**Hand-over after the visit to the gift chain, collectables buyer**

They want a small curio display cabinet for thimbles and figurines, glazed at the front and both sides. It sells beside their reproduction furniture: mahogany-red wood, an arched ornamental top, old-brass fittings. Customers hang it on a wall or stand it on a sideboard.

What they need:

- **Volume:** 5,000 a year.
- **Cost:** 32 dollars at the factory gate, packing excluded.
- **Space:** at most 400 mm wide, 480 mm high and 140 mm out from the wall, everything included.
- **Mass:** at most 2.5 kg empty, so that one person can hang it.
- **Contents:** three levels. Each takes figures up to 95 mm high, and five of them with 40 mm round feet in one row.
- **Load:** 1.5 kg spread over each level, with less than 1 mm of sag.
- **Access:** a door at the front that opens at least 120°, worked with one hand.
- **On a sideboard:** the empty cabinet must not slide or tip when someone pulls the door open, nor tip with the door left at any angle. The buyer tried this on a competitor's sample and it fell over.
- **On a wall:** it hangs on two ordinary 3.5 mm countersunk screws. Their spacing is ours to choose. It must hang plumb, or the door will wander.
- **Surroundings:** heated living rooms, about 35 to 70% humidity over the year. The glass must not crack when the wood moves.

No lock, lamp or wiring. The levels need not be adjustable.

**Design reasoning**

**What the load cases are**

Three levels at 1.5 kg make 4.5 kg of contents. I size each level for 20 N, a third more than asked. The hardest case is the empty cabinet on a sideboard: it is light and shallow, and someone pulls at the front of it. That settles the door, the catch and the feet.

**A plan that holds five figures and does not fall over**

Five 40 mm feet need 200 mm in a row. A plain box with a 200 mm front and 12 mm sides has 176 mm inside, so it loses. A plain box 230 mm wide has the room, with 206 mm inside, but its door weighs about 0.48 kg. Opened square, that door has its centre 99 mm in front of the feet: 48 kg·mm. From the front, the side panes of such a box are seen edge-on.

So I keep a 200 mm door and cant the sides outward toward the wall. The door weighs about 0.43 kg and its centre comes 84 mm in front of the feet, which makes 36 kg·mm, a quarter less, against about 100 from the rest of the case. The side panes also turn partly toward the front. At 45° and the same depth, the crown would be 446 mm wide, over the limit. At 32° it is 363 mm. Where the centres of a back row stand, the inner faces are 250 mm apart, and five feet need 207 mm there, allowing for the slant.

**Frames, glass and shelves**

Both sides and the door are mitred frames of maple, 23 mm wide and 12 mm thick, with a stepped bead on the inner edge. Mahogany would serve the look; stained maple serves it and the price. All rails and the door's stiles share one section. The side stiles have the same moulding, with one edge bevelled at 32° to the door or the wall.

The panes are 2 mm float glass in rebates, held by 5 mm pine strips. There is 1 mm of room at each edge and 4 mm of cover. The wood beside a pane is 18 mm wide; at 2% swelling it grows 0.36 mm, so the glass stays free. Base, top and frames in 18 mm wood with 3 mm glass would bring the cabinet to about 2.7 kg, so I stay with 12 and 2.

The shelves are 6 mm maple. With 20 N in the middle and the longest edge, 285 mm, taken as the span, sag is 20 × 285³ / (48 × 10,000 × 1,476) = 0.65 mm. Shelf pins would add eight parts and leave the shelves free to lift. Instead each shelf slides from behind into notches 4.5 mm deep in the stiles. Its taper stops it at the front and the back panel shuts it in. The price is that the shelves cannot be moved.

**Door and catch**

An inset door between the side frames would leave about 123 mm of visible glass across. Laid over their front edges, the door shows 154 mm. It has 1.5 mm above, below and behind it. Two loose-pin brass butts carry it, with the pins 1.7 mm outside its edge. It swings to 169°, where its stile meets the side.

The catch has a ceiling. The empty cabinet weighs 19.6 N, its centre lies about 52 mm behind the front feet, and the pull is 190 mm up: it tips at 19.6 × 52 / 190 = 5.4 N. I choose a 4 × 2 mm magnet, sunk 0.1 mm so that the steel strike lands on wood. I estimate that it lets go at 3.5 N. The base runs 13 mm in front of the door to carry the front feet forward. Rubber feet at a friction of 0.6 hold 11.8 N.

The drop pull swings on a spring pin in a post. A square neck keys the post to its backplate, and an M3 screw from behind clamps both to the door.

**Crown**

The top board closes the case at 362 mm. A 9 mm plywood pediment stands in front of it and carries the arched moulding, whose peak is at 430 mm. The profile is open from the front, so a router can cut the arch from one thick maple board. The side returns are straight moulded lengths. The arch is still climbing where it meets them, by up to 1.4 mm, so their section is raked to match. A cast shell fills the field under the arch.

**Hanging**

Loaded to the brief, the cabinet weighs 6.5 kg, or 32 N for each of two raised keyhole hangers 200 mm apart. Their screws pass through the back into the top board, and the top board is screwed to the side frames. The hangers stand 6 mm out and so do two rubber bumpers low on the back, which keeps the case plumb.

**Making it at 5,000 a year**

- Frame members and returns are moulded in lengths and sawn. The router cuts only notches, hinge recesses and the side rails' tips; the holes are drilled.
- Base, top, shelves and pediment are sawn and routed from stock thicknesses. The back is 3 mm MDF, routed and stapled; its felt is die-cut.
- Shell, backplate, post and drop are zinc die castings, plated and darkened. They need draft and relief that is open along the pull.
- Bought: glass, hinges, magnet, strike, hangers, wall strap, feet, bumpers, screws, staples, V-nails and the spring pin.

**Order of assembly**

Glue and V-nail the three frames. A door corner gets two nails and a side corner one: at the rear corners the bevel takes away the wood for a second, and at the front ones it leaves little. Screw the sides to the base, then the top board to the sides. Fit pediment, glue blocks, crown and returns. Sand and spray. Glaze the sides through the open back, slide in the shelves, and glue in magnet and shell. Staple on the lined back and screw on the hangers and the wall strap. Glaze the door, fit pull, strike and hinge leaves, hang it and drop in the pins. Feet and bumpers come last.

**Check against the brief**

- Width 363, height 430, depth 122 mm from the wall over the crown, against 400, 480 and 140: met. Not met on a sideboard with the strap's last hole in use: 142 mm deep. That hole must go, unless the buyer allows the extra 2 mm, which is still to be asked.
- Mass: boards 0.63, frames 0.42, glass 0.45, back 0.23, crown and pediment 0.18, the rest 0.1, together 2.0 kg against 2.5: met by calculation.
- Figures 95 mm high: met. The levels are 108 mm clear; the pediment hangs 3 mm below the ceiling, so the way into the top one is 105 mm.
- Five feet in a row: met, 207 mm needed of 250.
- 1.5 kg with under 1 mm of sag: met by calculation. Spread, it gives 5 × 14.7 × 285³ / (384 × 10,000 × 1,476) = 0.30 mm, and 0.6 mm if creep doubles that; the 12 mm base sags less.
- Door to 120°: met, 169°. With one hand: a single pull works it, and the empty case needs no steadying if the catch proves as light as estimated.
- No tipping or sliding on opening: 3.5 N against 5.4 and 11.8 N; catch force and friction to be tested.
- No tipping with the door left open: met by calculation. At 90° the centre is still about 32 mm behind the front feet.
- Two 3.5 mm screws: met, with 4 mm slots. Plumb: met front to back, with equal stand-offs of 6 mm; sideways, 1 mm between the screws' heights leans the case 0.3°, so the customer must be told to level them.
- Glass free at 35 to 70% humidity: met by calculation.
- 32 dollars: not costed; parts, finishing and assembly must be priced at 5,000 a year before release. Stained maple, the shared moulding, the stapled MDF back and the glued strips serve it. The casting dies and the wall strap work against it.

One weak spot I can't accept: about 3 N pressed down on the free edge of the open door tips the empty cabinet, and a child's hand can do that. So on a sideboard a steel strap, 15 × 2 mm, ties the top board to the wall. It sits behind the arch, 60 mm toward the hinges, and ends 0.5 mm short of the wall, so that a hung cabinet stays plumb. The customer takes it off, screws its upright to the wall, pushes the cabinet up to it and puts its two screws back from above. Two spare holes let the cabinet stand 10 or 20 mm farther out. At 10 mm the crown is 132 mm from the wall; at 20 mm it is 142 mm, over the limit of 140.

With 50 N on the door's edge, 184 mm in front of the feet, the strap pulls with (50 × 184 − 19.6 × 32) / 362 = 24 N, little for two 3 mm screws in maple. The hinges are rated at only 1 kg a pair and may give first: that push and the door make 5.5 kg, so a stronger pair has to be found. Before release the strap must be costed, and tested with the open door pressed down. Left off, it leaves the danger as it was, so the instructions must call for it on every sideboard.

Weak spots I accept: a sharp jolt toward the front can open the catch, and a much stronger one would bring back the tipping. The door has no stay and stops wood on wood. The 1.5 mm gap is no dust seal. To change a side pane, someone must take off the back, slide out the shelves and cut the strips free.

design.py (build123d, millimetres) builds the pieces and their assembly, and ends with product, the parts list, where each made piece names the folder of its shop programs. Its other words: bodies: what moves as one, the first standing still; joins: how the copies of a body hold; joints: a tree, each at 0 in the pose drawn; holds_by: the pair that keeps a setting, or hand, or load; flexible: thin and springy; stops: copies that meet at the end of a range; order: each copy with the way it comes from, and how far; show: about six seconds of the product at work; carries: the load of its use; yearly: how many are made in a year; spec: the ratings, loads, sizes and flows of such a product.

FILE: design.py
"""Wall curio cabinet with canted glass sides, a glazed door and an arched crown."""
from math import acos, cos, degrees, radians, sin, sqrt, tan

from build123d import *


# Case. The door's face is y = 0; the sides open out toward the wall.
CANT = 32
SIN, COS, TAN = sin(radians(CANT)), cos(radians(CANT)), tan(radians(CANT))
MITRE = (90 - CANT) / 2
CASE_H, SIDE_W = 336, 110
PAD_D, PAD_T, PAD_AT = 12, 2, [(88, -6), (148, 88)]  # rubber feet, at the front edge against the pull on the door
BASE_T, BASE_FRONT, BASE_SIDE, BASE_R, BASE_STEP, BASE_CORNER = 12, 13, 10, 8, 0.6, 9
TOP_T = 12
FLOOR = PAD_T + BASE_T
MIDDLE, CEILING = FLOOR + CASE_H / 2, FLOOR + CASE_H

# Frame moulding, the same for door and sides. All wooden arrises are broken by sanding and drawn sharp
FRAME_W, FRAME_T, FLAT, QUIRK, FRAME_BEAD, EASE = 23, 12, 18, 0.8, 1.4, 1
LIP = 5  # in front of the glass
V_WING, V_DEPTH, V_T, V_SUNK = 7, 7, 0.3, 0.2  # V-nails, driven from behind across the glued mitres
V_SIDE, V_DOOR = [14.5], [7, 14.5]  # in from the corners
GLASS_T, GLASS_ROOM, STRIP, STRIP_ROOM = 2, 1, 5, 1
DOOR_W, DOOR_H, DOOR_GAP, SHUT_GAP = 200, 330, 1.5, 1.5
DOOR_Z, CROWN_Z = FLOOR + DOOR_GAP + DOOR_H / 2, FLOOR + DOOR_H + 2 * DOOR_GAP
BEVEL = FRAME_T * TAN
SIDE_Y = FRAME_T + SHUT_GAP
BACK_Y = SIDE_Y + (SIDE_W - BEVEL) * COS
REAR_X = DOOR_W / 2 + (SIDE_W - BEVEL) * SIN

# Shelves
SHELF_T, SHELF_R, SHELF_SETBACK = 6, 2, 0.5
HOUSING, FIT, SHELF_ROOM = 4.5, 0.3, 0.5  # the shelves slide dry into notches, and the back shuts them in
LEVEL = (CASE_H - 2 * SHELF_T) / 3
SHELF_AT = (LEVEL + SHELF_T) / 2

# Glazing strips; those of the sides stop at each shelf
DOOR_SIDE_STRIP, DOOR_END_STRIP = DOOR_H - 2 * FLAT - STRIP_ROOM, DOOR_W - 2 * (FLAT + STRIP) - STRIP_ROOM
SHORT_STRIP, MIDDLE_STRIP, END_STRIP = LEVEL - FLAT - STRIP_ROOM, LEVEL - STRIP_ROOM, SIDE_W - 2 * (FLAT + STRIP) - STRIP_ROOM
SHORT_AT = (CASE_H - LEVEL - FLAT) / 2

# Back, in a rebate all round
BACK_W, BACK_T, FELT_T, BACK_ROOM, BACK_LOW, BACK_HIGH = 290, 3, 1, 0.5, 8, 9
BACK_H, BACK_REBATE = CASE_H + BACK_LOW + BACK_HIGH - 2 * BACK_ROOM, BACK_T + FELT_T
REBATE_R, REBATE_CORNER = 4, 2  # where the rebates in base and top run out, and the corner of those in the sides
LINING_EDGE = 1.5  # the felt stays in from the back's edges, and ends under the top board, so that the hangers clamp none
LINING_W, LINING_H = BACK_W - 2 * LINING_EDGE, BACK_H - BACK_HIGH - LINING_EDGE
STAPLE_X, STAPLE_Z, STAPLE_ROW, STAPLE_EDGE = 142, range(-126, 127, 42), range(-130, 131, 65), BACK_LOW / 2

# Crown: depths are measured out from the door's plane, drops down from the top edge
CROWN_H, CROWN_OUT, CROWN_IN = 26, 16, 9
FASCIA, FASCIA_STEP, CROWN_OVOLO, OVOLO_DROP, BEAD, BEAD_DROP, COVE = 8, 1, 6, 16.5, 2, 20.5, 2.5
CROWN_REBATE = CEILING + TOP_T - CROWN_Z
CROWN_LIP = CROWN_H - CROWN_REBATE  # lies over top board and pediment
ARCH_RISE, ARCH_R, HOLLOW_R = 57, 76, 53
ARCH_ANGLE = degrees(acos(1 - ARCH_RISE / (ARCH_R + HOLLOW_R)))
ARCH_HALF = (ARCH_R + HOLLOW_R) * sin(radians(ARCH_ANGLE))
ARCH_END = DOOR_W / 2 + CROWN_OUT
MITRE_BACK = DOOR_W / 2 - CROWN_IN * tan(radians(MITRE))
PEDIMENT_HALF, PEDIMENT_SCREW_X, SHOULDER_R = DOOR_W / 2 - 0.4, 86, 6  # the crown sits on its arch, the returns on its shoulders
BLOCK, BLOCK_L, BLOCK_X = 15, 30, 25  # glue blocks

# Shell: each rib lies between two seams (root, middle, end) and has a round tip
SHELL_Z, SHELL_T, SHELL_RIB, SHELL_FOOT = 28, 1.2, 2, -15.5
SEAMS = [((0.7, -14.3), (2, 0), (5, 12)), ((2.1, -13.9), (7, 0), (13.5, 8.5)), ((3.4, -13.1), (11, -3), (21.5, 2.5)),
         ((4.5, -12.3), (15, -6.5), (28.5, -4)), ((5, -13.3), (17, -13.2), (28.5, -13))]
TIPS = [(0, 14.5), (10.5, 12), (19, 7.2), (26, 1), (33, -8.5)]
PEG_D, PEG_L, PEG_X, PEG_Y = 3, 5, 16, -3

# Drop pull
PULL_X, PULL_Z = FLAT / 2 - DOOR_W / 2, 190
PLATE_W, PLATE_L, PLATE_T, PLATE_DROP, CREST_R, CREST_Y, BEAD_R, BEADS = 11.5, 18, 1.2, 1, 3.7, 8.5, 0.7, 24
SPIKE_D, SPIKE_L = 2, 3  # keeps the backplate upright
HEAD_D, HEAD_R, NECK_D, PIVOT = 9, 2.5, 8, 3.3
SHANK_D, SHANK_L, SOCKET_D, SOCKET_DEPTH = 5.8, 8, 6, 7.5  # tapped M3 right through
SQUARE, SQUARE_R, SQUARE_L, SQUARE_PLAY = 6, 1.2, 1, 0.1  # keys the post in the backplate, so that the drop hangs plumb
DRAFT, CORED = 2, 2.2  # of the post, and its hole as cast
SLOT_W, SLOT_FLOOR, PIN_D, PIN_L, EYE_D = 3.5, 0.6, 1.5, 8, 1.8  # for a spring pin ISO 8752
TONGUE_W, TONGUE_R, DROP_BACK, DROP_FACE = 3.2, 2.3, 1.3, 0.8
LEAF_W, LEAF_L, LEAF_Y, COLLAR_R, COLLAR_Y, BULB_R, BULB_Y = 7.6, 30, -20, 2.2, -7.2, 2.4, -34
ROPES, ROPE_PITCH, ROPE_R, ROPE_L = 14, 1.6, 0.5, 1.6

# Hinges (loose-pin butts, 24 x 18), magnetic catch and hangers
HINGE_L, HINGE_W, HINGE_T, KNUCKLE, KNUCKLES, HINGE_PIN, HINGE_PROUD = 24, 18, 1, 3.4, 4, 1.4, 1.7
HINGE_Z = (DOOR_Z - 104, DOOR_Z + 113)
HINGE_SCREW_X, HINGE_SCREW_Z, RECESS_ROOM, RECESS_R = 6.5, 8, 0.5, 2
HINGE_X, HINGE_Y, RECESS = DOOR_W / 2 + HINGE_PROUD, SIDE_Y - KNUCKLE / 2, KNUCKLE - SHUT_GAP
MAGNET_D, MAGNET_T, CATCH_X, CATCH_Z = 4, 2, -93.5, 215  # lets go at about 3.5 N, before the empty case slides or tips
MAGNET_SEAT = MAGNET_T + 0.1  # sunk, so that the strike lands on the wood round it
STRIKE_W, STRIKE_L, STRIKE_T, STRIKE_SCREW = 9, 22, SHUT_GAP, 7
HANGER_X, HANGER_W, HANGER_H, HANGER_T, HANGER_SCREW_X, HANGER_EDGE = 100, 40, 22, 1.5, 15.5, 5
STAND_OFF, BRIDGE_W, BUMPER_D = 6, 19, 12  # the hangers' bridges and two bumpers hold the case plumb and clear of the wall
KEY_ENTRY, KEY_SLOT, KEY_TOP, KEY_L = 8, 4, 1, 8  # keyhole for a 3.5 wall screw
HANGER_Z = CEILING + HANGER_EDGE

# Wall strap, against tipping on a sideboard: holes are measured from its bend, and its screws take the first two
STRAP_X, STRAP_W, STRAP_T, STRAP_L, STRAP_H, STRAP_SHORT = 60, 15, 2, 58, 25, 0.5
STRAP_STEPS, STRAP_WALL, STRAP_PILOT_L = (22, 32, 42, 52), 12, 10.5

# Holes for countersunk wood screws of 3 and 2, and for the pull's ISO 10642 M3
CLEAR, SINK, PILOT, PILOT_L, FINE_PILOT, FINE_PILOT_L, RAIL_SCREW_X = 3.2, 6, 2.1, 14, 1.4, 7.5, 16
EDGE_PILOT_L, PULL_CLEAR, PULL_SINK = 17, 3.5, 6.7

# The three frames: x across, y up, z out of the show face. The left side is the right one, turned over.
DOOR = Location(Plane((0, 0, DOOR_Z), (1, 0, 0), (0, -1, 0)))
RIGHT = Location(Plane((REAR_X - SIDE_W / 2 * SIN, BACK_Y - SIDE_W / 2 * COS, MIDDLE), (SIN, COS, 0), (COS, -SIN, 0)))
LEFT = Pos(0, 0, 2 * MIDDLE) * Rot(0, 180, 0) * RIGHT
BOTTOM_EDGE, RIGHT_EDGE, TOP_EDGE, LEFT_EDGE = range(4)
STILES, RAILS = (RIGHT_EDGE, LEFT_EDGE), (BOTTOM_EDGE, TOP_EDGE)
ON_BACK = Location(Plane((0, BACK_Y, 0), (-1, 0, 0), (0, 1, 0)))
PULL = DOOR * Pos(PULL_X, PULL_Z - DOOR_Z)
LOW = (Align.CENTER, Align.CENTER, Align.MIN)
HIGH = (Align.CENTER, Align.CENTER, Align.MAX)


def member(frame, edge):
    """Where a rail or stile lies: x along it, y in from its outer edge, z out of the show face."""
    width, height = (DOOR_W, DOOR_H) if frame is DOOR else (SIDE_W, CASE_H)
    return frame * Rot(0, 0, 90 * edge) * Pos(0, -(width if edge % 2 else height) / 2)


def v_nails(frame, width, height, insets):
    """On the back of each mitre, pointing to its corner."""
    return [frame * Rot(0, 0, 90 * edge) * Pos(inset - along / 2, inset - across / 2, V_SUNK - FRAME_T) * Rot(0, 0, 45) * Rot(180, 0, 0)
            for edge, (along, across) in enumerate(2 * [(width, height), (height, width)]) for inset in insets]


def facing(at, out):
    """Where a screw or hole lies that enters a face at a point; out points away from the face."""
    return Location(Plane(at, z_dir=out))


def within(place, holes):
    """Places in the cabinet, seen from the piece that lies at place."""
    return [place.inverse() * hole for hole in holes]


RAIL_HOLES = [facing((x, 0, -FRAME_T / 2), (0, -1, 0)) for x in (-RAIL_SCREW_X, RAIL_SCREW_X)]
BASE_SCREWS = [rail * hole * Pos(0, 0, BASE_T) for rail in (member(RIGHT, BOTTOM_EDGE), member(LEFT, TOP_EDGE)) for hole in RAIL_HOLES]
TOP_SCREWS = [rail * hole * Pos(0, 0, TOP_T) for rail in (member(RIGHT, TOP_EDGE), member(LEFT, BOTTOM_EDGE)) for hole in RAIL_HOLES]
PEDIMENT_SCREWS = [facing((x, 0, CEILING + TOP_T / 2), (0, -1, 0)) for x in (-PEDIMENT_SCREW_X, PEDIMENT_SCREW_X)]
HANGERS = [ON_BACK * Pos(x, HANGER_Z) for x in (-HANGER_X, HANGER_X)]
HANGER_HOLES = [hanger * Pos(x, 0) for hanger in HANGERS for x in (-HANGER_SCREW_X, HANGER_SCREW_X)]
STRAP = Pos(STRAP_X, BACK_Y + STAND_OFF - STRAP_SHORT, CEILING + TOP_T)
STRAP_HOLES = [STRAP * Pos(0, -step, 0) for step in STRAP_STEPS[:2]]
HINGE_HOLES = [(HINGE_X - HINGE_SCREW_X, z + step) for z in HINGE_Z for step in (-HINGE_SCREW_Z, HINGE_SCREW_Z)]
CASE_HINGE_HOLES = [facing((x, SIDE_Y, z), (0, -1, 0)) for x, z in HINGE_HOLES]
DOOR_HINGE_HOLES = [facing((x, FRAME_T - RECESS, z), (0, 1, 0)) for x, z in HINGE_HOLES]
MAGNET = facing((CATCH_X, SIDE_Y, CATCH_Z), (0, -1, 0))
STRIKE = Location(Plane((CATCH_X, FRAME_T, CATCH_Z), (-1, 0, 0), (0, 1, 0)))
STRIKE_HOLES = [STRIKE * Pos(0, step) for step in (-STRIKE_SCREW, STRIKE_SCREW)]
PULL_SCREW = facing((PULL_X, FRAME_T, PULL_Z), (0, 1, 0))
BASE_AT, TOP_AT, CROWN_AT = Pos(0, 0, PAD_T), Pos(0, 0, CEILING), DOOR * Pos(0, CROWN_Z - DOOR_Z)
BACK_AT = ON_BACK * Pos(0, FLOOR - BACK_LOW + BACK_ROOM + BACK_H / 2, -BACK_T)


# Frames
def back_room():
    """In plan, the rebate that the sides give the back."""
    with BuildSketch() as room:
        with Locations((0, BACK_Y)):
            RectangleRounded(BACK_W + 2 * BACK_ROOM, 2 * BACK_REBATE, REBATE_CORNER)
    return room.sketch


def frame_section(kind):
    """Across a member, in (y, z). The sides' stiles are bevelled to the front and to the wall."""
    between, (z0, z1, z2) = (FLAT + FRAME_W) / 2, [-QUIRK - k * FRAME_BEAD for k in range(3)]
    with BuildSketch() as section:
        with BuildLine():
            Polyline((FRAME_W, z2), (FRAME_W, -LIP), (FLAT, -LIP), (FLAT, -FRAME_T), (BEVEL if kind == "rear" else 0, -FRAME_T),
                     (BEVEL if kind == "front" else 0, 0), (FLAT, 0), (FLAT, z0), (between - FRAME_BEAD, z0))
            RadiusArc((between - FRAME_BEAD, z0), (between, z1), FRAME_BEAD)
            Line((between, z1), (FRAME_W - FRAME_BEAD, z1))
            RadiusArc((FRAME_W - FRAME_BEAD, z1), (FRAME_W, z2), FRAME_BEAD)
        make_face()
        if kind != "front":
            fillet(section.vertices().sort_by_distance((0, 0, 0))[0], EASE)
        if kind == "rear":  # rebate for the back
            add(Rot(0, 0, CANT - 90) * Pos(REAR_X, BACK_Y) * Rot(0, 0, 180) * back_room(), mode=Mode.SUBTRACT)
    return section.sketch


def mitred(length, kind="plain"):
    with BuildPart() as part:
        extrude(Plane.YZ * frame_section(kind), length / 2, both=True)
        for end in (-1, 1):
            split(bisect_by=Plane((end * length / 2, 0, 0), z_dir=(-end, -1, 0)))
    return part.part


def side_stile(kind):
    with BuildPart() as part:
        add(mitred(CASE_H, kind))
        with Locations((-SHELF_AT, 0, HOUSING - FRAME_T), (SHELF_AT, 0, HOUSING - FRAME_T)):
            Box(SHELF_T + FIT, 2 * FRAME_W, FRAME_T, align=HIGH, mode=Mode.SUBTRACT)
    return part.part


def make_door_rail():
    return mitred(DOOR_W)


def make_side_rail(edge):
    """The right side's lower or upper rail, and the left side's other one. Its tips follow the stiles' bevels and rebate."""
    cabinet = member(RIGHT, edge).inverse()
    with BuildPart() as part:
        add(mitred(SIDE_W))
        split(bisect_by=Plane(cabinet * facing((0, SIDE_Y, 0), (0, 1, 0))))
        split(bisect_by=Plane(cabinet * facing((0, BACK_Y, 0), (0, -1, 0))))
        extrude(cabinet * Pos(0, 0, MIDDLE) * back_room(), CASE_H, both=True, mode=Mode.SUBTRACT)
        with Locations(*RAIL_HOLES):
            Hole(PILOT / 2, PILOT_L)
    return part.part


def make_rear_stile():
    return side_stile("rear")


def make_hinge_stile():
    with BuildPart() as part:
        add(side_stile("front"))
        with Locations(*within(member(RIGHT, LEFT_EDGE), CASE_HINGE_HOLES)):
            Hole(FINE_PILOT / 2, FINE_PILOT_L)
    return part.part


def make_catch_stile():
    with BuildPart() as part:
        add(side_stile("front"))
        with Locations(*within(member(LEFT, LEFT_EDGE), [MAGNET])):
            Hole(MAGNET_D / 2 + 0.05, MAGNET_SEAT)
            with Locations((0, 0, -MAGNET_SEAT)):  # the drill's point
                Cone(0, MAGNET_D / 2, 0.3 * MAGNET_D, align=HIGH, mode=Mode.SUBTRACT)
    return part.part


def make_door_hinge_stile():
    with BuildPart() as part:
        add(mitred(DOOR_H))
        with BuildSketch(Plane.XY.offset(-FRAME_T)):  # the shut hinges lie in these recesses
            with Locations(*[(z - DOOR_Z, 0) for z in HINGE_Z]):
                RectangleRounded(HINGE_L + 2 * RECESS_ROOM, HINGE_W - 2 * HINGE_PROUD + 2 * RECESS_ROOM, RECESS_R)
        extrude(amount=RECESS, mode=Mode.SUBTRACT)
        with Locations(*within(member(DOOR, RIGHT_EDGE), DOOR_HINGE_HOLES)):
            Hole(FINE_PILOT / 2, FINE_PILOT_L)
    return part.part


def make_door_pull_stile():
    post, spike, screw, *strike = within(member(DOOR, LEFT_EDGE), [PULL, PULL * Pos(0, CREST_Y), PULL_SCREW, *STRIKE_HOLES])
    with BuildPart() as part:
        add(mitred(DOOR_H))
        with Locations(post):
            Hole(SOCKET_D / 2, SOCKET_DEPTH)
        with Locations(post * Pos(0, 0, -SOCKET_DEPTH)):  # the drill's point
            Cone(0, SOCKET_D / 2, 0.3 * SOCKET_D, align=HIGH, mode=Mode.SUBTRACT)
        with Locations(spike):
            Hole(SPIKE_D / 2 + 0.1, SPIKE_L + 0.5)
        with Locations(screw):
            CounterSinkHole(PULL_CLEAR / 2, PULL_SINK / 2, FRAME_T, 90)
        with Locations(*strike):
            Hole(FINE_PILOT / 2, FINE_PILOT_L)
    return part.part


def make_pane(width, height):
    with BuildPart() as part:
        Box(width - 2 * (FLAT + GLASS_ROOM), height - 2 * (FLAT + GLASS_ROOM), GLASS_T, align=HIGH)
    return part.part


def make_strip(length):
    with BuildPart() as part:
        Box(length, STRIP, STRIP)
    return part.part


def strips(frames, edges, along=(0,)):
    return [member(frame, edge) * Pos(x, FLAT + STRIP / 2, STRIP / 2 - FRAME_T) for frame in frames for edge in edges for x in along]


# Boards
def plan(front, back, out):
    """Corners of a board from y = front to y = back, whose ends stand out from the line of the door's corners."""
    (x0, y0), (x1, y1) = [(DOOR_W / 2 + y * TAN + out / COS, y) for y in (front, back)]
    return [(-x1, y1), (-x0, y0), (x0, y0), (x1, y1)]


BASE_PLAN, TOP_PLAN = plan(-BASE_FRONT, BACK_Y, BASE_SIDE), plan(CROWN_IN, BACK_Y, 0)
SHELF_PLAN = plan(SIDE_Y + SHELF_SETBACK, BACK_Y - BACK_REBATE - SHELF_ROOM, HOUSING - FIT - FRAME_T - SIDE_Y * SIN)


def back_rebate(depth):
    with BuildSketch() as rebate:
        with Locations((0, BACK_Y - depth + REBATE_R)):
            SlotCenterToCenter(BACK_W + 2 * BACK_ROOM, 2 * REBATE_R)
    return rebate.sketch


def make_base():
    with BuildPart() as part:
        with BuildSketch():
            Polygon(*BASE_PLAN, align=None)
            fillet(vertices().group_by(Axis.Y)[0], BASE_CORNER)
        extrude(amount=BASE_T - BASE_STEP)
        fillet(part.edges().group_by(Axis.Z)[-1].sort_by(Axis.Y)[:-1], BASE_R)
        extrude(part.faces().sort_by(Axis.Z)[-1], BASE_STEP)
        extrude(Pos(0, 0, BASE_T) * back_rebate(BACK_REBATE), -BACK_LOW, mode=Mode.SUBTRACT)
        with Locations(*within(BASE_AT, BASE_SCREWS)):
            CounterSinkHole(CLEAR / 2, SINK / 2, BASE_T, 90)
    return part.part


def make_top():
    with BuildPart() as part:
        with BuildSketch():
            Polygon(*TOP_PLAN, align=None)
        extrude(amount=TOP_T)
        extrude(back_rebate(BACK_T), BACK_HIGH, mode=Mode.SUBTRACT)
        with Locations(*within(TOP_AT, TOP_SCREWS)):
            CounterSinkHole(CLEAR / 2, SINK / 2, TOP_T, 90)
        with Locations(*[hole * Pos(0, 0, -CROWN_IN) for hole in within(TOP_AT, PEDIMENT_SCREWS)],
                       *[hole * Pos(0, 0, -BACK_T) for hole in within(TOP_AT, HANGER_HOLES)]):
            Hole(PILOT / 2, EDGE_PILOT_L)
        with Locations(*within(TOP_AT, STRAP_HOLES)):
            Hole(PILOT / 2, STRAP_PILOT_L)
    return part.part


def make_shelf():
    with BuildPart() as part:
        with BuildSketch():
            Polygon(*SHELF_PLAN, align=None)
        extrude(amount=SHELF_T / 2, both=True)
        fillet(part.edges().filter_by(Axis.X).group_by(Axis.Y)[0], SHELF_R)
    return part.part


def make_back():
    with BuildPart() as part:
        Box(BACK_W, BACK_H, BACK_T, align=LOW)
        with Locations(*within(BACK_AT, HANGER_HOLES)):
            Hole(CLEAR / 2)
    return part.part


def make_lining():
    with BuildPart() as part:
        Box(LINING_W, LINING_H, FELT_T, align=LOW)
    return part.part


# Crown
def arch(drop):
    """The ends of the arch's lines and arcs, left to right, at a drop below the crown's top edge."""
    a, level = radians(ARCH_ANGLE), CROWN_H - drop
    x, y = (ARCH_R - drop) * sin(a), CROWN_H + ARCH_RISE - ARCH_R + (ARCH_R - drop) * cos(a)
    return [(-ARCH_END, level), (-ARCH_HALF, level), (-x, y), (x, y), (ARCH_HALF, level), (ARCH_END, level)]


def arch_line(drop):
    p = arch(drop)
    with BuildLine() as line:
        Line(p[0], p[1])
        RadiusArc(p[1], p[2], -HOLLOW_R - drop)
        RadiusArc(p[2], p[3], ARCH_R - drop)
        RadiusArc(p[3], p[4], -HOLLOW_R - drop)
        Line(p[4], p[5])
    return line.wire()


OVOLO_OUT = CROWN_OUT - FASCIA_STEP
BEAD_OUT = OVOLO_OUT - CROWN_OVOLO
COVE_OUT = BEAD_OUT - BEAD - COVE

def crown_section(raked=False):
    """Across the crown, in (up, out): fascia, ovolo, bead and cove. The arch still climbs a little in its mitres; the returns are raked to meet it flush."""
    run_out = (ARCH_HALF - DOOR_W / 2) / tan(radians(MITRE))

    def at(drop, out):
        radius, climbed = HOLLOW_R + drop, raked * max(run_out - out, 0) * tan(radians(MITRE))
        return CROWN_H - drop + radius - sqrt(radius**2 - climbed**2), out

    with BuildSketch() as section:
        with BuildLine():
            Polyline(at(CROWN_H, COVE_OUT - BEAD), at(CROWN_H, 0), (CROWN_REBATE, 0), (CROWN_REBATE, -CROWN_IN), at(0, -CROWN_IN))
            if raked:
                ThreePointArc(at(0, -CROWN_IN), at(0, 0), at(0, run_out))
            Polyline(at(0, run_out if raked else -CROWN_IN), at(0, CROWN_OUT), at(FASCIA, CROWN_OUT), at(FASCIA, OVOLO_OUT), at(OVOLO_DROP - CROWN_OVOLO, OVOLO_OUT))
            RadiusArc(at(OVOLO_DROP - CROWN_OVOLO, OVOLO_OUT), at(OVOLO_DROP, BEAD_OUT), -CROWN_OVOLO)
            Line(at(OVOLO_DROP, BEAD_OUT), at(BEAD_DROP - BEAD, BEAD_OUT))
            RadiusArc(at(BEAD_DROP - BEAD, BEAD_OUT), at(BEAD_DROP, BEAD_OUT - BEAD), -BEAD)
            RadiusArc(at(BEAD_DROP, BEAD_OUT - BEAD), at(BEAD_DROP + COVE, COVE_OUT), COVE)
            Line(at(BEAD_DROP + COVE, COVE_OUT), at(CROWN_H - BEAD, COVE_OUT))
            RadiusArc(at(CROWN_H - BEAD, COVE_OUT), at(CROWN_H, COVE_OUT - BEAD), -BEAD)
        make_face()
    return section.sketch


def make_crown():
    path = arch_line(CROWN_H)
    with BuildPart() as part:
        sweep(Plane.YZ.offset(-ARCH_END) * crown_section(), path)
        for end in (-1, 1):
            split(bisect_by=Plane((end * DOOR_W / 2, 0, 0), z_dir=(-end, 0, tan(radians(MITRE)))))
    return part.part


RETURN_L = BACK_Y / COS

def make_return(hand):
    """hand 1: right, running toward +x; hand -1: left."""
    with BuildPart() as part:
        extrude(Plane.YZ * crown_section(raked=True), 2 * RETURN_L, both=True)
        split(bisect_by=Plane((0, 0, 0), z_dir=(hand, 0, tan(radians(MITRE)))))
        split(bisect_by=Plane((hand * RETURN_L, 0, 0), z_dir=(-hand, 0, TAN)))
    return part.part


def make_pediment():
    edge, ends = arch_line(CROWN_LIP), arch(CROWN_LIP)
    with BuildPart() as part:
        with BuildSketch():
            with BuildLine():
                add(edge)
                Polyline(ends[0], (-ARCH_END, 0), (ARCH_END, 0), ends[-1])
            make_face()
            with Locations(*[(end * ARCH_END, CROWN_REBATE + SHOULDER_R) for end in (-1, 1)]):
                SlotCenterToCenter(2 * (ARCH_END - MITRE_BACK), 2 * SHOULDER_R, mode=Mode.SUBTRACT)
        extrude(amount=CROWN_IN, dir=(0, 0, -1))
        for end in (-1, 1):
            split(bisect_by=Plane((end * PEDIMENT_HALF, 0, 0), z_dir=(-end, 0, -TAN)))
        with Locations(*within(CROWN_AT, PEDIMENT_SCREWS)):
            CounterSinkHole(CLEAR / 2, SINK / 2, CROWN_IN, 90)
        with Locations((-PEG_X, SHELL_Z + PEG_Y), (PEG_X, SHELL_Z + PEG_Y)):
            Hole(PEG_D / 2 + 0.1, PEG_L + 0.5)
    return part.part


def make_glue_block():
    with BuildPart() as part:
        Box(BLOCK_L, BLOCK, BLOCK)
    return part.part


# Ornaments
def rib_outline(left, right, tip, inset, lift):
    """A rib's outline, drawn in by a share of its width and lifted more at the tip than at the root."""
    a = [Vector(p) + (Vector(q) - Vector(p)) * inset for p, q in zip(left, right)]
    b = [Vector(q) + (Vector(p) - Vector(q)) * inset for p, q in zip(left, right)]
    root, end = (a[0] + b[0]) / 2, (a[2] + b[2]) / 2
    tip, run = Vector(tip) + (end - Vector(tip)) * 2 * inset, end - root
    a0, a1, a2, b0, b1, b2, tip = [p - run.normalized() * (2 * inset * (p - root).dot(run) / run.dot(run))
                                   + (0, 0, SHELL_T + lift * (0.3 + 0.7 * (p - root).dot(run) / run.dot(run))) for p in (*a, *b, tip)]
    return Wire([Edge.make_three_point_arc(a0, a1, a2), Edge.make_three_point_arc(a2, tip, b2),
                 Edge.make_three_point_arc(b2, b1, b0), Edge.make_line(b0, a0)])


def make_shell():
    seams = [[(-x, y) for x, y in seam] for seam in SEAMS[::-1]] + SEAMS
    tips = [(-x, y) for x, y in TIPS[:0:-1]] + TIPS
    with BuildPart() as part:
        with BuildSketch():
            with BuildLine():
                for left, right, tip in zip(seams, seams[1:], tips):
                    ThreePointArc(left[2], tip, right[2])
                ThreePointArc(*seams[0])
                ThreePointArc(*seams[-1])
                ThreePointArc(seams[0][0], (0, SHELL_FOOT), seams[-1][0])
            make_face()
        extrude(amount=SHELL_T, dir=(0, 0, 1))
        for left, right, tip in zip(seams, seams[1:], tips):
            add(Solid.make_loft([rib_outline(left, right, tip, inset, SHELL_RIB * lift) for inset, lift in ((0.03, 0), (0.16, 0.7), (0.38, 1))]))
        with Locations((-PEG_X, PEG_Y), (PEG_X, PEG_Y)):
            Cone(PEG_D / 2 - 0.1, PEG_D / 2, PEG_L, align=HIGH)
    return part.part


def dome(radius, height):
    ball = (radius**2 + height**2) / (2 * height)
    with BuildPart() as part:
        with Locations((0, 0, height - ball)):
            Sphere(ball)
        split(bisect_by=Plane.XY)
    return part.part


def make_backplate():
    bead, boss = dome(BEAD_R, 0.6), dome(CREST_R - 1, 1.2)
    rim = Edge.make_ellipse(PLATE_W / 2 - BEAD_R - 0.1, PLATE_L / 2 - BEAD_R - 0.1).moved(Pos(0, -PLATE_DROP, PLATE_T))
    beads = [rim @ (k / BEADS) for k in range(BEADS)]
    with BuildPart() as part:
        with BuildSketch():
            with Locations((0, -PLATE_DROP)):
                Ellipse(PLATE_W / 2, PLATE_L / 2)
            with Locations((0, CREST_Y)):
                Circle(CREST_R)
            with Locations((0, CREST_Y + CREST_R - 0.7)):
                Circle(1.5)
        extrude(amount=PLATE_T)
        with BuildSketch():
            RectangleRounded(SQUARE + SQUARE_PLAY, SQUARE + SQUARE_PLAY, SQUARE_R)
        extrude(amount=PLATE_T, taper=-DRAFT, mode=Mode.SUBTRACT)
        with Locations(*[p for p in beads if p.Y < CREST_Y - CREST_R + 0.7]):
            add(bead)
        with Locations((0, CREST_Y + 0.3, PLATE_T)):
            add(boss)
        with Locations((0, CREST_Y)):
            Cone(SPIKE_D / 2 - 0.1, SPIKE_D / 2, SPIKE_L, align=HIGH)
    return part.part


def post_slot():
    with BuildPart() as slot:
        with BuildSketch(Plane.XY.offset(SLOT_FLOOR)):
            Rectangle(SLOT_W, HEAD_D + 2)
        extrude(amount=HEAD_D, taper=-DRAFT)
    return slot.part


def make_post(drilled=True):
    lean = SHANK_L * tan(radians(DRAFT / 2))
    with BuildPart() as part:
        with BuildSketch(Plane.XZ):
            with Locations((0, PIVOT)):
                SlotOverall(HEAD_D, 2 * HEAD_R)
            Rectangle(NECK_D, PIVOT, align=(Align.CENTER, Align.MIN))
            split(bisect_by=Plane.YZ)
        revolve(axis=Axis.Z)
        with BuildSketch():
            RectangleRounded(SQUARE, SQUARE, SQUARE_R)
        extrude(amount=-SQUARE_L)
        Cone(SHANK_D / 2 - lean, SHANK_D / 2, SHANK_L, align=HIGH)
        add(post_slot(), mode=Mode.SUBTRACT)
        with Locations((0, 0, -SHANK_L)):
            Cone(CORED / 2, CORED / 2 - 2 * lean, SHANK_L + SLOT_FLOOR, align=LOW, mode=Mode.SUBTRACT)
        if drilled:
            Hole(1.5)  # M3
            with Locations(facing((0, 0, PIVOT), (1, 0, 0))):
                Hole(PIN_D / 2)
    return part.part


def make_drop(drilled=True):
    collar, bulb = dome(COLLAR_R - 0.3, 1), dome(BULB_R - 0.3, 1.2)
    rope = [(LEAF_W / 2 * sqrt(1 - (2 * y / LEAF_L) ** 2) - 1.1, y) for y in [ROPE_PITCH * (k - (ROPES - 1) / 2) for k in range(ROPES)]]
    with BuildPart() as part:
        with BuildSketch(Plane.XY.offset(-DROP_BACK)):
            with Locations((0, LEAF_Y)):
                Ellipse(LEAF_W / 2, LEAF_L / 2)
            with Locations((0, COLLAR_Y)):
                Circle(COLLAR_R)
            with Locations((0, BULB_Y)):
                Circle(BULB_R)
        extrude(amount=DROP_BACK + DROP_FACE)
        with BuildSketch(Plane.YZ):  # the tongue keeps its depth down to the collar
            Circle(TONGUE_R)
            Polygon((0, -TONGUE_R), (0, TONGUE_R), (COLLAR_Y + COLLAR_R - 0.5, TONGUE_R), (COLLAR_Y, DROP_FACE), (COLLAR_Y, -DROP_BACK), align=None)
        extrude(amount=TONGUE_W / 2, both=True)
        with Locations(*[facing((side * x, LEAF_Y + y, DROP_FACE), (3, -2 * side, 0)) for x, y in rope for side in (-1, 1)]):
            Cylinder(ROPE_R, ROPE_L)
        with Locations((0, COLLAR_Y, DROP_FACE)):
            add(collar)
        with Locations((0, BULB_Y, DROP_FACE)):
            add(bulb)
        with BuildSketch(Plane.XY.offset(DROP_FACE)):
            with Locations((0, LEAF_Y)):
                Ellipse(1.2, 9)
        with BuildSketch(Plane.XY.offset(DROP_FACE + 0.6)):
            with Locations((0, LEAF_Y)):
                Ellipse(0.4, 8)
        loft()
        if drilled:
            with Locations(Rot(0, 90, 0)):
                Hole(EYE_D / 2)
    return part.part


# Bought parts
def make_hinge_leaf(play):
    """Shut, with the pin along z. The door's leaf is turned over about x."""
    pitch, plain = HINGE_L / KNUCKLES, KNUCKLE / 2 + 0.2
    with BuildPart() as part:
        with BuildSketch(Plane.XZ.offset(-KNUCKLE / 2)):
            with Locations((-plain, 0)):
                Rectangle(HINGE_W / 2 - plain, HINGE_L, align=(Align.MAX, Align.CENTER))
            fillet(vertices().group_by(Axis.X)[0], 1)
        extrude(amount=HINGE_T)
        for k in range(0, KNUCKLES, 2):
            with Locations((0, 0, HINGE_L / 2 - (k + 0.5) * pitch)):
                Cylinder(KNUCKLE / 2, pitch - 0.1)
                with Locations((0, KNUCKLE / 2)):
                    Box(plain, HINGE_T, pitch - 0.1, align=(Align.MAX, Align.MAX, Align.CENTER))
        with Locations(*[facing((-HINGE_SCREW_X, KNUCKLE / 2 - HINGE_T, z), (0, -1, 0)) for z in (-HINGE_SCREW_Z, HINGE_SCREW_Z)]):
            CounterSinkHole(1.15, 2, HINGE_T, 90)
        Hole(HINGE_PIN / 2 + play)
    return part.part


def make_hinge_pin():
    with BuildPart() as part:
        add(dome(1.3, 0.6))
        Cylinder(HINGE_PIN / 2, HINGE_L, align=HIGH)
    return part.part


def make_hanger():
    with BuildPart() as part:
        with BuildSketch(Plane.XZ.offset(-HANGER_EDGE)):
            Rectangle(HANGER_W, HANGER_T, align=(Align.CENTER, Align.MIN))
            Rectangle(BRIDGE_W, STAND_OFF, align=(Align.CENTER, Align.MIN))
            fillet(vertices().group_by(Axis.Y)[-1], HANGER_T)
            Rectangle(BRIDGE_W - 2 * HANGER_T, STAND_OFF - HANGER_T, align=(Align.CENTER, Align.MIN), mode=Mode.SUBTRACT)
        extrude(amount=HANGER_H)
        with BuildSketch():
            with Locations((0, -KEY_TOP - KEY_L / 2)):
                SlotCenterToCenter(KEY_L, KEY_SLOT, rotation=90)
            with Locations((0, -KEY_TOP - KEY_L)):
                Circle(KEY_ENTRY / 2)
        extrude(amount=STAND_OFF, mode=Mode.SUBTRACT)
        with Locations((-HANGER_SCREW_X, 0, HANGER_T), (HANGER_SCREW_X, 0, HANGER_T)):
            CounterSinkHole(CLEAR / 2, SINK / 2, HANGER_T, 90)
    return part.part


def make_wall_strap():
    """Lies on the top board, with its upright at the wall."""
    with BuildPart() as part:
        with BuildSketch(Plane.YZ):
            Rectangle(STRAP_L, STRAP_T, align=(Align.MAX, Align.MIN))
            Rectangle(STRAP_T, STRAP_H, align=(Align.MAX, Align.MIN))
            fillet(vertices().sort_by_distance((0, 0, 0))[0], STRAP_T)
        extrude(amount=STRAP_W / 2, both=True)
        with Locations(*[(0, -step, STRAP_T) for step in STRAP_STEPS]):
            CounterSinkHole(CLEAR / 2, SINK / 2, STRAP_T, 90)
        with Locations(facing((0, 0, STRAP_WALL), (0, 1, 0))):  # for a 3.5 wall screw
            Hole(KEY_SLOT / 2, STRAP_T)
    return part.part


def make_strike():
    with BuildPart() as part:
        with BuildSketch():
            RectangleRounded(STRIKE_W, STRIKE_L, 2)
        extrude(amount=STRIKE_T)
        with Locations((0, -STRIKE_SCREW, STRIKE_T), (0, STRIKE_SCREW, STRIKE_T)):
            CounterSinkHole(1.1, 2, STRIKE_T, 90)
    return part.part


def make_magnet():
    with BuildPart() as part:
        Cylinder(MAGNET_D / 2, MAGNET_T, align=LOW)
    return part.part


def make_foot(diameter, height):
    with BuildPart() as part:
        Cone(0.42 * diameter, diameter / 2, height, align=HIGH)
    return part.part


def make_v_nail():
    with BuildPart() as part:
        with BuildSketch():
            Rectangle(V_WING, V_T, rotation=-45, align=Align.MIN)
            Rectangle(V_T, V_WING, rotation=-45, align=Align.MIN)
        extrude(amount=-V_DEPTH)
    return part.part


def make_spring_pin(wall=0.3, taper=0.35, slot=0.18):
    with BuildPart() as part:
        Cylinder(PIN_D / 2, PIN_L, align=HIGH)
        chamfer(part.edges().filter_by(GeomType.CIRCLE), taper, wall / 2)
        Hole(PIN_D / 2 - wall)
        with Locations((0, -PIN_D / 2)):
            Box(slot, PIN_D, PIN_L, align=HIGH, mode=Mode.SUBTRACT)
    return part.part


def make_screw(d, length, head, point):
    """Countersunk: a pointed wood screw with a cross recess, or a machine screw with a hexagon socket."""
    with BuildPart() as part:
        with BuildSketch(Plane.XZ):
            Polygon((0, 0), (0, -length), (0.1 if point else d / 2 - 0.3, -length), (d / 2, (point or 0.3) - length),
                    (d / 2, (d - head) / 2), (head / 2, 0), align=None)
        revolve(axis=Axis.Z)
        with BuildSketch():
            if point:
                Rectangle(d, d / 4)
                Rectangle(d / 4, d)
            else:
                RegularPolygon(d / 3, 6, major_radius=False)
        extrude(amount=-0.4 * d, mode=Mode.SUBTRACT)
    return part.part


def make_staple(crown=9.2, leg=10, wire=0.55, width=0.75):
    with BuildPart() as part:
        with Locations((0, 0, wire)):
            Box(crown, width, leg, align=HIGH)
        Box(crown - 2 * wire, width, leg, align=HIGH, mode=Mode.SUBTRACT)
    return part.part


STAPLES = [ON_BACK * Pos(x, MIDDLE + z) * Rot(0, 0, 90) for x in (-STAPLE_X, STAPLE_X) for z in STAPLE_Z] + [
    ON_BACK * Pos(x, z) for x in STAPLE_ROW for z in (FLOOR - STAPLE_EDGE, HANGER_Z)]
V_NAILS = v_nails(RIGHT, SIDE_W, CASE_H, V_SIDE) + v_nails(LEFT, SIDE_W, CASE_H, V_SIDE) + v_nails(DOOR, DOOR_W, DOOR_H, V_DOOR)
RETURNS = [Pos(hand * DOOR_W / 2, 0, CROWN_Z) * Rot(0, 0, hand * 2 * MITRE) * Rot(90, 0, 0) for hand in (1, -1)]
PIVOT_AT = PULL * Pos(0, 0, PLATE_T + PIVOT)

if __name__ == "__main__":
    door_rail, rear_stile, rail_a, rail_b = make_door_rail(), make_rear_stile(), make_side_rail(BOTTOM_EDGE), make_side_rail(TOP_EDGE)
    shelf, block, side_pane, hanger = make_shelf(), make_glue_block(), make_pane(SIDE_W, CASE_H), make_hanger()
    case_leaf, door_leaf, pad, staple = make_hinge_leaf(0), make_hinge_leaf(0.03), make_foot(PAD_D, PAD_T), make_staple()
    case_screw, small_screw, hanger_screw = make_screw(3, 25, 6, 3.6), make_screw(2, 8, 4, 2.4), make_screw(3, 20, 6, 3.6)
    assembly = Compound(children=[
        BASE_AT * make_base(),  # Base-1
        TOP_AT * make_top(),  # Top board-1
        member(RIGHT, LEFT_EDGE) * make_hinge_stile(),  # Hinge stile-1
        member(LEFT, LEFT_EDGE) * make_catch_stile(),  # Catch stile-1
        *[member(side, RIGHT_EDGE) * rear_stile for side in (RIGHT, LEFT)],  # Rear stile
        *[member(side, BOTTOM_EDGE) * rail_a for side in (RIGHT, LEFT)],  # Side rail A
        *[member(side, TOP_EDGE) * rail_b for side in (RIGHT, LEFT)],  # Side rail B
        *[side * Pos(0, 0, -LIP) * side_pane for side in (RIGHT, LEFT)],  # Side pane
        *[at * make_strip(SHORT_STRIP) for at in strips((RIGHT, LEFT), STILES, (-SHORT_AT, SHORT_AT))],  # Short strip
        *[at * make_strip(MIDDLE_STRIP) for at in strips((RIGHT, LEFT), STILES)],  # Middle strip
        *[at * make_strip(END_STRIP) for at in strips((RIGHT, LEFT), RAILS)],  # End strip
        *[Pos(0, 0, MIDDLE + z - FIT / 2) * shelf for z in (-SHELF_AT, SHELF_AT)],  # Shelf
        BACK_AT * make_back(),  # Back-1
        ON_BACK * Pos(0, CEILING - BACK_ROOM - LINING_H / 2, -BACK_REBATE) * make_lining(),  # Lining-1
        CROWN_AT * make_pediment(),  # Pediment-1
        *[Pos(x, CROWN_IN + BLOCK / 2, CEILING + TOP_T + BLOCK / 2) * block for x in (-BLOCK_X, BLOCK_X)],  # Glue block
        CROWN_AT * make_crown(),  # Crown-1
        RETURNS[0] * make_return(1),  # Right return-1
        RETURNS[1] * make_return(-1),  # Left return-1
        CROWN_AT * Pos(0, SHELL_Z) * make_shell(),  # Shell-1
        member(DOOR, RIGHT_EDGE) * make_door_hinge_stile(),  # Door hinge stile-1
        member(DOOR, LEFT_EDGE) * make_door_pull_stile(),  # Door pull stile-1
        *[member(DOOR, edge) * door_rail for edge in RAILS],  # Door rail
        *[at * make_v_nail() for at in V_NAILS],  # V-nail
        DOOR * Pos(0, 0, -LIP) * make_pane(DOOR_W, DOOR_H),  # Door pane-1
        *[at * make_strip(DOOR_SIDE_STRIP) for at in strips([DOOR], STILES)],  # Door side strip
        *[at * make_strip(DOOR_END_STRIP) for at in strips([DOOR], RAILS)],  # Door end strip
        PULL * make_backplate(),  # Pull backplate-1
        PULL * Pos(0, 0, PLATE_T) * make_post(),  # Pull post-1
        PIVOT_AT * make_drop(),  # Pull drop-1
        PIVOT_AT * Rot(0, 90, 0) * Pos(0, 0, PIN_L / 2) * make_spring_pin(),  # Pull pin-1
        PULL_SCREW * make_screw(3, 12, PULL_SINK, 0),  # Pull screw-1

        *[Pos(HINGE_X, HINGE_Y, z) * case_leaf for z in HINGE_Z],  # Hinge case leaf
        *[Pos(HINGE_X, HINGE_Y, z) * Rot(180, 0, 0) * door_leaf for z in HINGE_Z],  # Hinge door leaf
        *[Pos(HINGE_X, HINGE_Y, z + HINGE_L / 2) * make_hinge_pin() for z in HINGE_Z],  # Hinge pin
        *[at * Pos(0, 0, HINGE_T) * small_screw for at in DOOR_HINGE_HOLES + CASE_HINGE_HOLES],  # Hinge screw
        MAGNET * Pos(0, 0, -MAGNET_SEAT) * make_magnet(),  # Magnet-1
        STRIKE * make_strike(),  # Strike-1
        *[at * Pos(0, 0, STRIKE_T) * small_screw for at in STRIKE_HOLES],  # Strike screw
        *[at * case_screw for at in BASE_SCREWS + TOP_SCREWS + PEDIMENT_SCREWS],  # Case screw
        *[at * staple for at in STAPLES],  # Staple
        *[at * hanger for at in HANGERS],  # Hanger
        *[at * Pos(0, 0, HANGER_T) * hanger_screw for at in HANGER_HOLES],  # Hanger screw
        STRAP * make_wall_strap(),  # Wall strap-1
        *[at * Pos(0, 0, STRAP_T) * make_screw(3, 12, 6, 3.6) for at in STRAP_HOLES],  # Strap screw
        *[ON_BACK * Pos(x, FLOOR) * Rot(180, 0, 0) * make_foot(BUMPER_D, STAND_OFF) for x in (-HANGER_X, HANGER_X)],  # Bumper
        *[Pos(side * x, y, PAD_T) * pad for x, y in PAD_AT for side in (-1, 1)],  # Pad
    ])

STAIN = "#5a1410 mahogany"  # a red mahogany stain under lacquer, not the timber
ANTIQUE = "#8a7f5e brass"  # darkened brass plate
HINGE = {"bought": "loose-pin brass butt hinge 24 x 18 x 1, 4 knuckles, 2 screws a leaf, 1 kg a pair", "material": "brass", "finish": "#a8935c brass", "grams": 2.2}
DOOR_SWING, DROP_SWING = 169, (-5, 184)


def made(names, material, finish):
    return {name: {"folder": name.lower().replace(" ", "_"), "material": material, "finish": finish} for name in names}


def copies(name, first, last):
    return [f"{name}-{k}" for k in range(first, last + 1)]


def put(names, side, travel=30):
    return {"put": names, "from": side, "travel": travel}

def joined(frame, pane, stiles, rails, nails):
    """stiles and rails: each with the glazing strips that are glued to it."""
    inside = -Plane(frame).z_dir
    return [{"put": list(stiles)[:1]}, put(list(rails), inside), put(list(stiles)[1:], inside), put(nails, inside)]


def glazed(frame, pane, stiles, rails, nails):
    return [put(names, -Plane(frame).z_dir, 160) for names in ([pane], sum(stiles.values(), []), sum(rails.values(), []))]


def side_frame(frame, k, front_stile):
    stiles = {stile: [*copies("Short strip", 2 * n - 1, 2 * n), f"Middle strip-{n}"] for stile, n in ((f"Rear stile-{k}", 2 * k - 1), (front_stile, 2 * k))}
    rails = {f"Side rail A-{k}": [f"End strip-{2 * k - 1}"], f"Side rail B-{k}": [f"End strip-{2 * k}"]}
    return frame, f"Side pane-{k}", stiles, rails, copies("V-nail", 4 * k - 3, 4 * k)


FRAMES = {"right": side_frame(RIGHT, 1, "Hinge stile-1"), "left": side_frame(LEFT, 2, "Catch stile-1"),
          "door": (DOOR, "Door pane-1", {"Door hinge stile-1": ["Door side strip-1"], "Door pull stile-1": ["Door side strip-2"]},
                   {f"Door rail-{k}": [f"Door end strip-{k}"] for k in (1, 2)}, copies("V-nail", 9, 16))}
UP, DOWN, FRONT, REAR = (0, 0, 1), (0, 0, -1), (0, -1, 0), (0, 1, 0)

product = {
    "name": "Wall curio cabinet with arched crown",
    "yearly": 5000,
    "pieces": {
        **made(["Base", "Top board", "Hinge stile", "Catch stile", "Rear stile", "Side rail A", "Side rail B", "Shelf", "Crown", "Right return",
                "Left return", "Door hinge stile", "Door pull stile", "Door rail", "Glue block"], "maple", STAIN),
        **made(["Pediment"], "plywood", STAIN),
        **made(["Back"], "MDF", STAIN),
        **made(["Short strip", "Middle strip", "End strip", "Door side strip", "Door end strip"], "pine", "pine"),
        **made(["Lining"], "felt", "#5d675c felt"),
        **made(["Shell", "Pull backplate", "Pull drop"], "zinc", ANTIQUE),
        "Pull post": {"folder": "pull_post", "material": "zinc", "finish": ANTIQUE,
                      "threads": [{"male": False, "d": 3, "pitch": 0.5, "from": [0, 0, -SHANK_L], "to": [0, 0, SLOT_FLOOR]}]},
        "Door pane": {"bought": "float glass 162 x 292 x 2, edges ground", "material": "glass", "finish": "clear", "grams": 237},
        "Side pane": {"bought": "float glass 72 x 298 x 2, edges ground", "material": "glass", "finish": "clear", "grams": 107},
        "Hinge case leaf": HINGE,
        "Hinge door leaf": HINGE,
        "Hinge pin": {**HINGE, "grams": 0.3},
        "Hanger": {"bought": "raised keyhole hanger 40 x 22 x 1.5, 6 high", "material": "mild steel", "finish": "zinc steel", "grams": 11},
        "Magnet": {"bought": "MAGNET 4x2"},
        "Strike": {"bought": "countersunk steel strike plate 22 x 9 x 1.5 for a magnetic catch", "material": "mild steel", "finish": "zinc steel", "grams": 2.1},
        "Pad": {"bought": "FOOT 12x2"},
        "Bumper": {"bought": "FOOT 12x6"},
        "V-nail": {"bought": "V-nail for hardwood frames, 7 deep x 10 wide", "material": "steel", "finish": "bright steel", "grams": 0.2},
        "Staple": {"bought": "staple 71/10, crown 9.2 x leg 10, upholstery", "material": "zinc steel", "finish": "zinc steel", "grams": 0.089},
        "Pull pin": {"bought": "slotted spring pin ISO 8752 1.5 x 8, heavy duty, 1.58 kN", "material": "spring steel", "finish": "oiled spring steel",
                     "grams": 0.066, "flexible": True},
        "Pull screw": {"bought": "ISO10642 M3x12"},
        "Hinge screw": {"bought": "WOOD 2x8", "finish": "brass"},
        "Strike screw": {"bought": "WOOD 2x8"},
        "Case screw": {"bought": "WOOD 3x25"},
        "Hanger screw": {"bought": "WOOD 3x20"},
        "Wall strap": {"bought": "steel angle strap 58 x 25 x 15 x 2, 5 holes", "material": "mild steel", "finish": "zinc steel", "grams": 18},
        "Strap screw": {"bought": "WOOD 3x12"},
    },
    "bodies": {
        "case": ["Base-1"],
        "door": ["Door hinge stile-1", "Door pull stile-1", *copies("Door rail", 1, 2), "Door pane-1", *copies("Door side strip", 1, 2),
                 *copies("Door end strip", 1, 2), "Pull backplate-1", "Pull post-1", "Pull pin-1", "Pull screw-1",
                 *copies("Hinge door leaf", 1, 2), *copies("Hinge screw", 1, 4), "Strike-1", *copies("Strike screw", 1, 2), *copies("V-nail", 9, 16)],
        "drop": ["Pull drop-1"],
    },
    "joins": [
        *[[stile, other, "glue"] for _, pane, stiles, rails, _ in FRAMES.values() for stile in stiles for other in (*rails, pane)],  # panes: dabs of silicone
        *[[strip, wood, "glue"] for _, _, stiles, rails, _ in FRAMES.values() for wood, held in (stiles | rails).items() for strip in held],
        *[[block, board, "glue"] for block in copies("Glue block", 1, 2) for board in ("Top board-1", "Pediment-1")],
        *[[side, other, "glue"] for side in ("Right return-1", "Left return-1") for other in ("Top board-1", "Crown-1")],
        *[["Pediment-1", other, "glue"] for other in ("Top board-1", "Crown-1", "Shell-1")],
        *[[pad, "Base-1", "glue"] for pad in copies("Pad", 1, 4)],  # by their own adhesive
        *[[bumper, "Back-1", "glue"] for bumper in copies("Bumper", 1, 2)],
        ["Lining-1", "Back-1", "glue"], ["Magnet-1", "Catch stile-1", "glue"],
        ["Pull pin-1", "Pull post-1", "press"],
    ],
    "joints": [
        {"name": "door", "type": "hinge", "on": "case", "moves": "door", "at": [HINGE_X, HINGE_Y, DOOR_Z], "axis": UP, "range": [0, DOOR_SWING],
         "holds_by": ["Magnet-1", "Strike-1"]},  # only when shut; open, it stays because its axis is upright
        {"name": "drop", "type": "hinge", "on": "door", "moves": "drop", "at": PIVOT_AT.position, "axis": [-1, 0, 0], "range": DROP_SWING, "holds_by": "hand"},
    ],
    "stops": [
        {"joint": "door", "at": 0, "between": ["Strike-1", "Catch stile-1"]},
        {"joint": "door", "at": DOOR_SWING, "between": ["Door hinge stile-1", "Hinge stile-1"]},
        {"joint": "drop", "at": DROP_SWING[0], "between": ["Pull drop-1", "Door pull stile-1"]},
        {"joint": "drop", "at": DROP_SWING[1], "between": ["Pull drop-1", "Pull backplate-1"]},
    ],
    "order": [
        {"put": ["Base-1"]},
        {"group": "right side", "steps": joined(*FRAMES["right"])}, put(["@right side"], UP), put(copies("Case screw", 1, 2), DOWN),
        {"group": "left side", "steps": joined(*FRAMES["left"])}, put(["@left side"], UP), put(copies("Case screw", 3, 4), DOWN),
        put(["Top board-1"], UP), put(copies("Case screw", 5, 8), UP),
        put(["Pediment-1"], FRONT), put(copies("Case screw", 9, 10), FRONT), put(copies("Glue block", 1, 2), UP),
        put(["Crown-1"], FRONT), put(["Right return-1", "Left return-1"], UP),
        # so far in bare wood; the case is now sanded and sprayed, and then glazed through its open back
        *glazed(*FRAMES["right"]), *glazed(*FRAMES["left"]), put(copies("Shelf", 1, 2), REAR, 100), put(["Magnet-1", "Shell-1"], FRONT),
        {"group": "lined back", "steps": [{"put": ["Back-1"]}, put(["Lining-1"], FRONT)]}, put(["@lined back"], REAR),
        put(copies("Staple", 1, len(STAPLES)), REAR), put(copies("Hanger", 1, 2), REAR), put(copies("Hanger screw", 1, 4), REAR),
        put(["Wall strap-1"], UP), put(copies("Strap screw", 1, 2), UP),
        {"group": "glazed door", "steps": joined(*FRAMES["door"]) + glazed(*FRAMES["door"]) + [
            put(["Pull backplate-1"], FRONT),
            {"group": "pull", "steps": [{"put": ["Pull post-1"]}, put(["Pull drop-1"], FRONT), put(["Pull pin-1"], (1, 0, 0))]},
            put(["@pull"], FRONT), put(["Pull screw-1"], REAR), put(["Strike-1"], REAR), put(copies("Strike screw", 1, 2), REAR),
            put(copies("Hinge door leaf", 1, 2), REAR), put(copies("Hinge screw", 1, 4), REAR)]},
        put(copies("Hinge case leaf", 1, 2), FRONT), put(copies("Hinge screw", 5, 8), FRONT),
        put(["@glazed door"], FRONT), put(copies("Hinge pin", 1, 2), UP, HINGE_L + 1),
        put(copies("Pad", 1, 4), DOWN), put(copies("Bumper", 1, 2), REAR),
    ],
    "show": [{"move": {"drop": 70}, "seconds": 0.8}, {"move": {"door": 110}, "seconds": 2}, {"move": {"drop": 0}, "seconds": 0.7},
             {"move": {"door": 0}, "seconds": 2.5}],
    "carries": [{"on": [level], "newtons": 20} for level in ("Base-1", "Shelf-1", "Shelf-2")],  # standing; it also hangs on two wall screws
    "spec": {"size": [None, None, 430]},
}
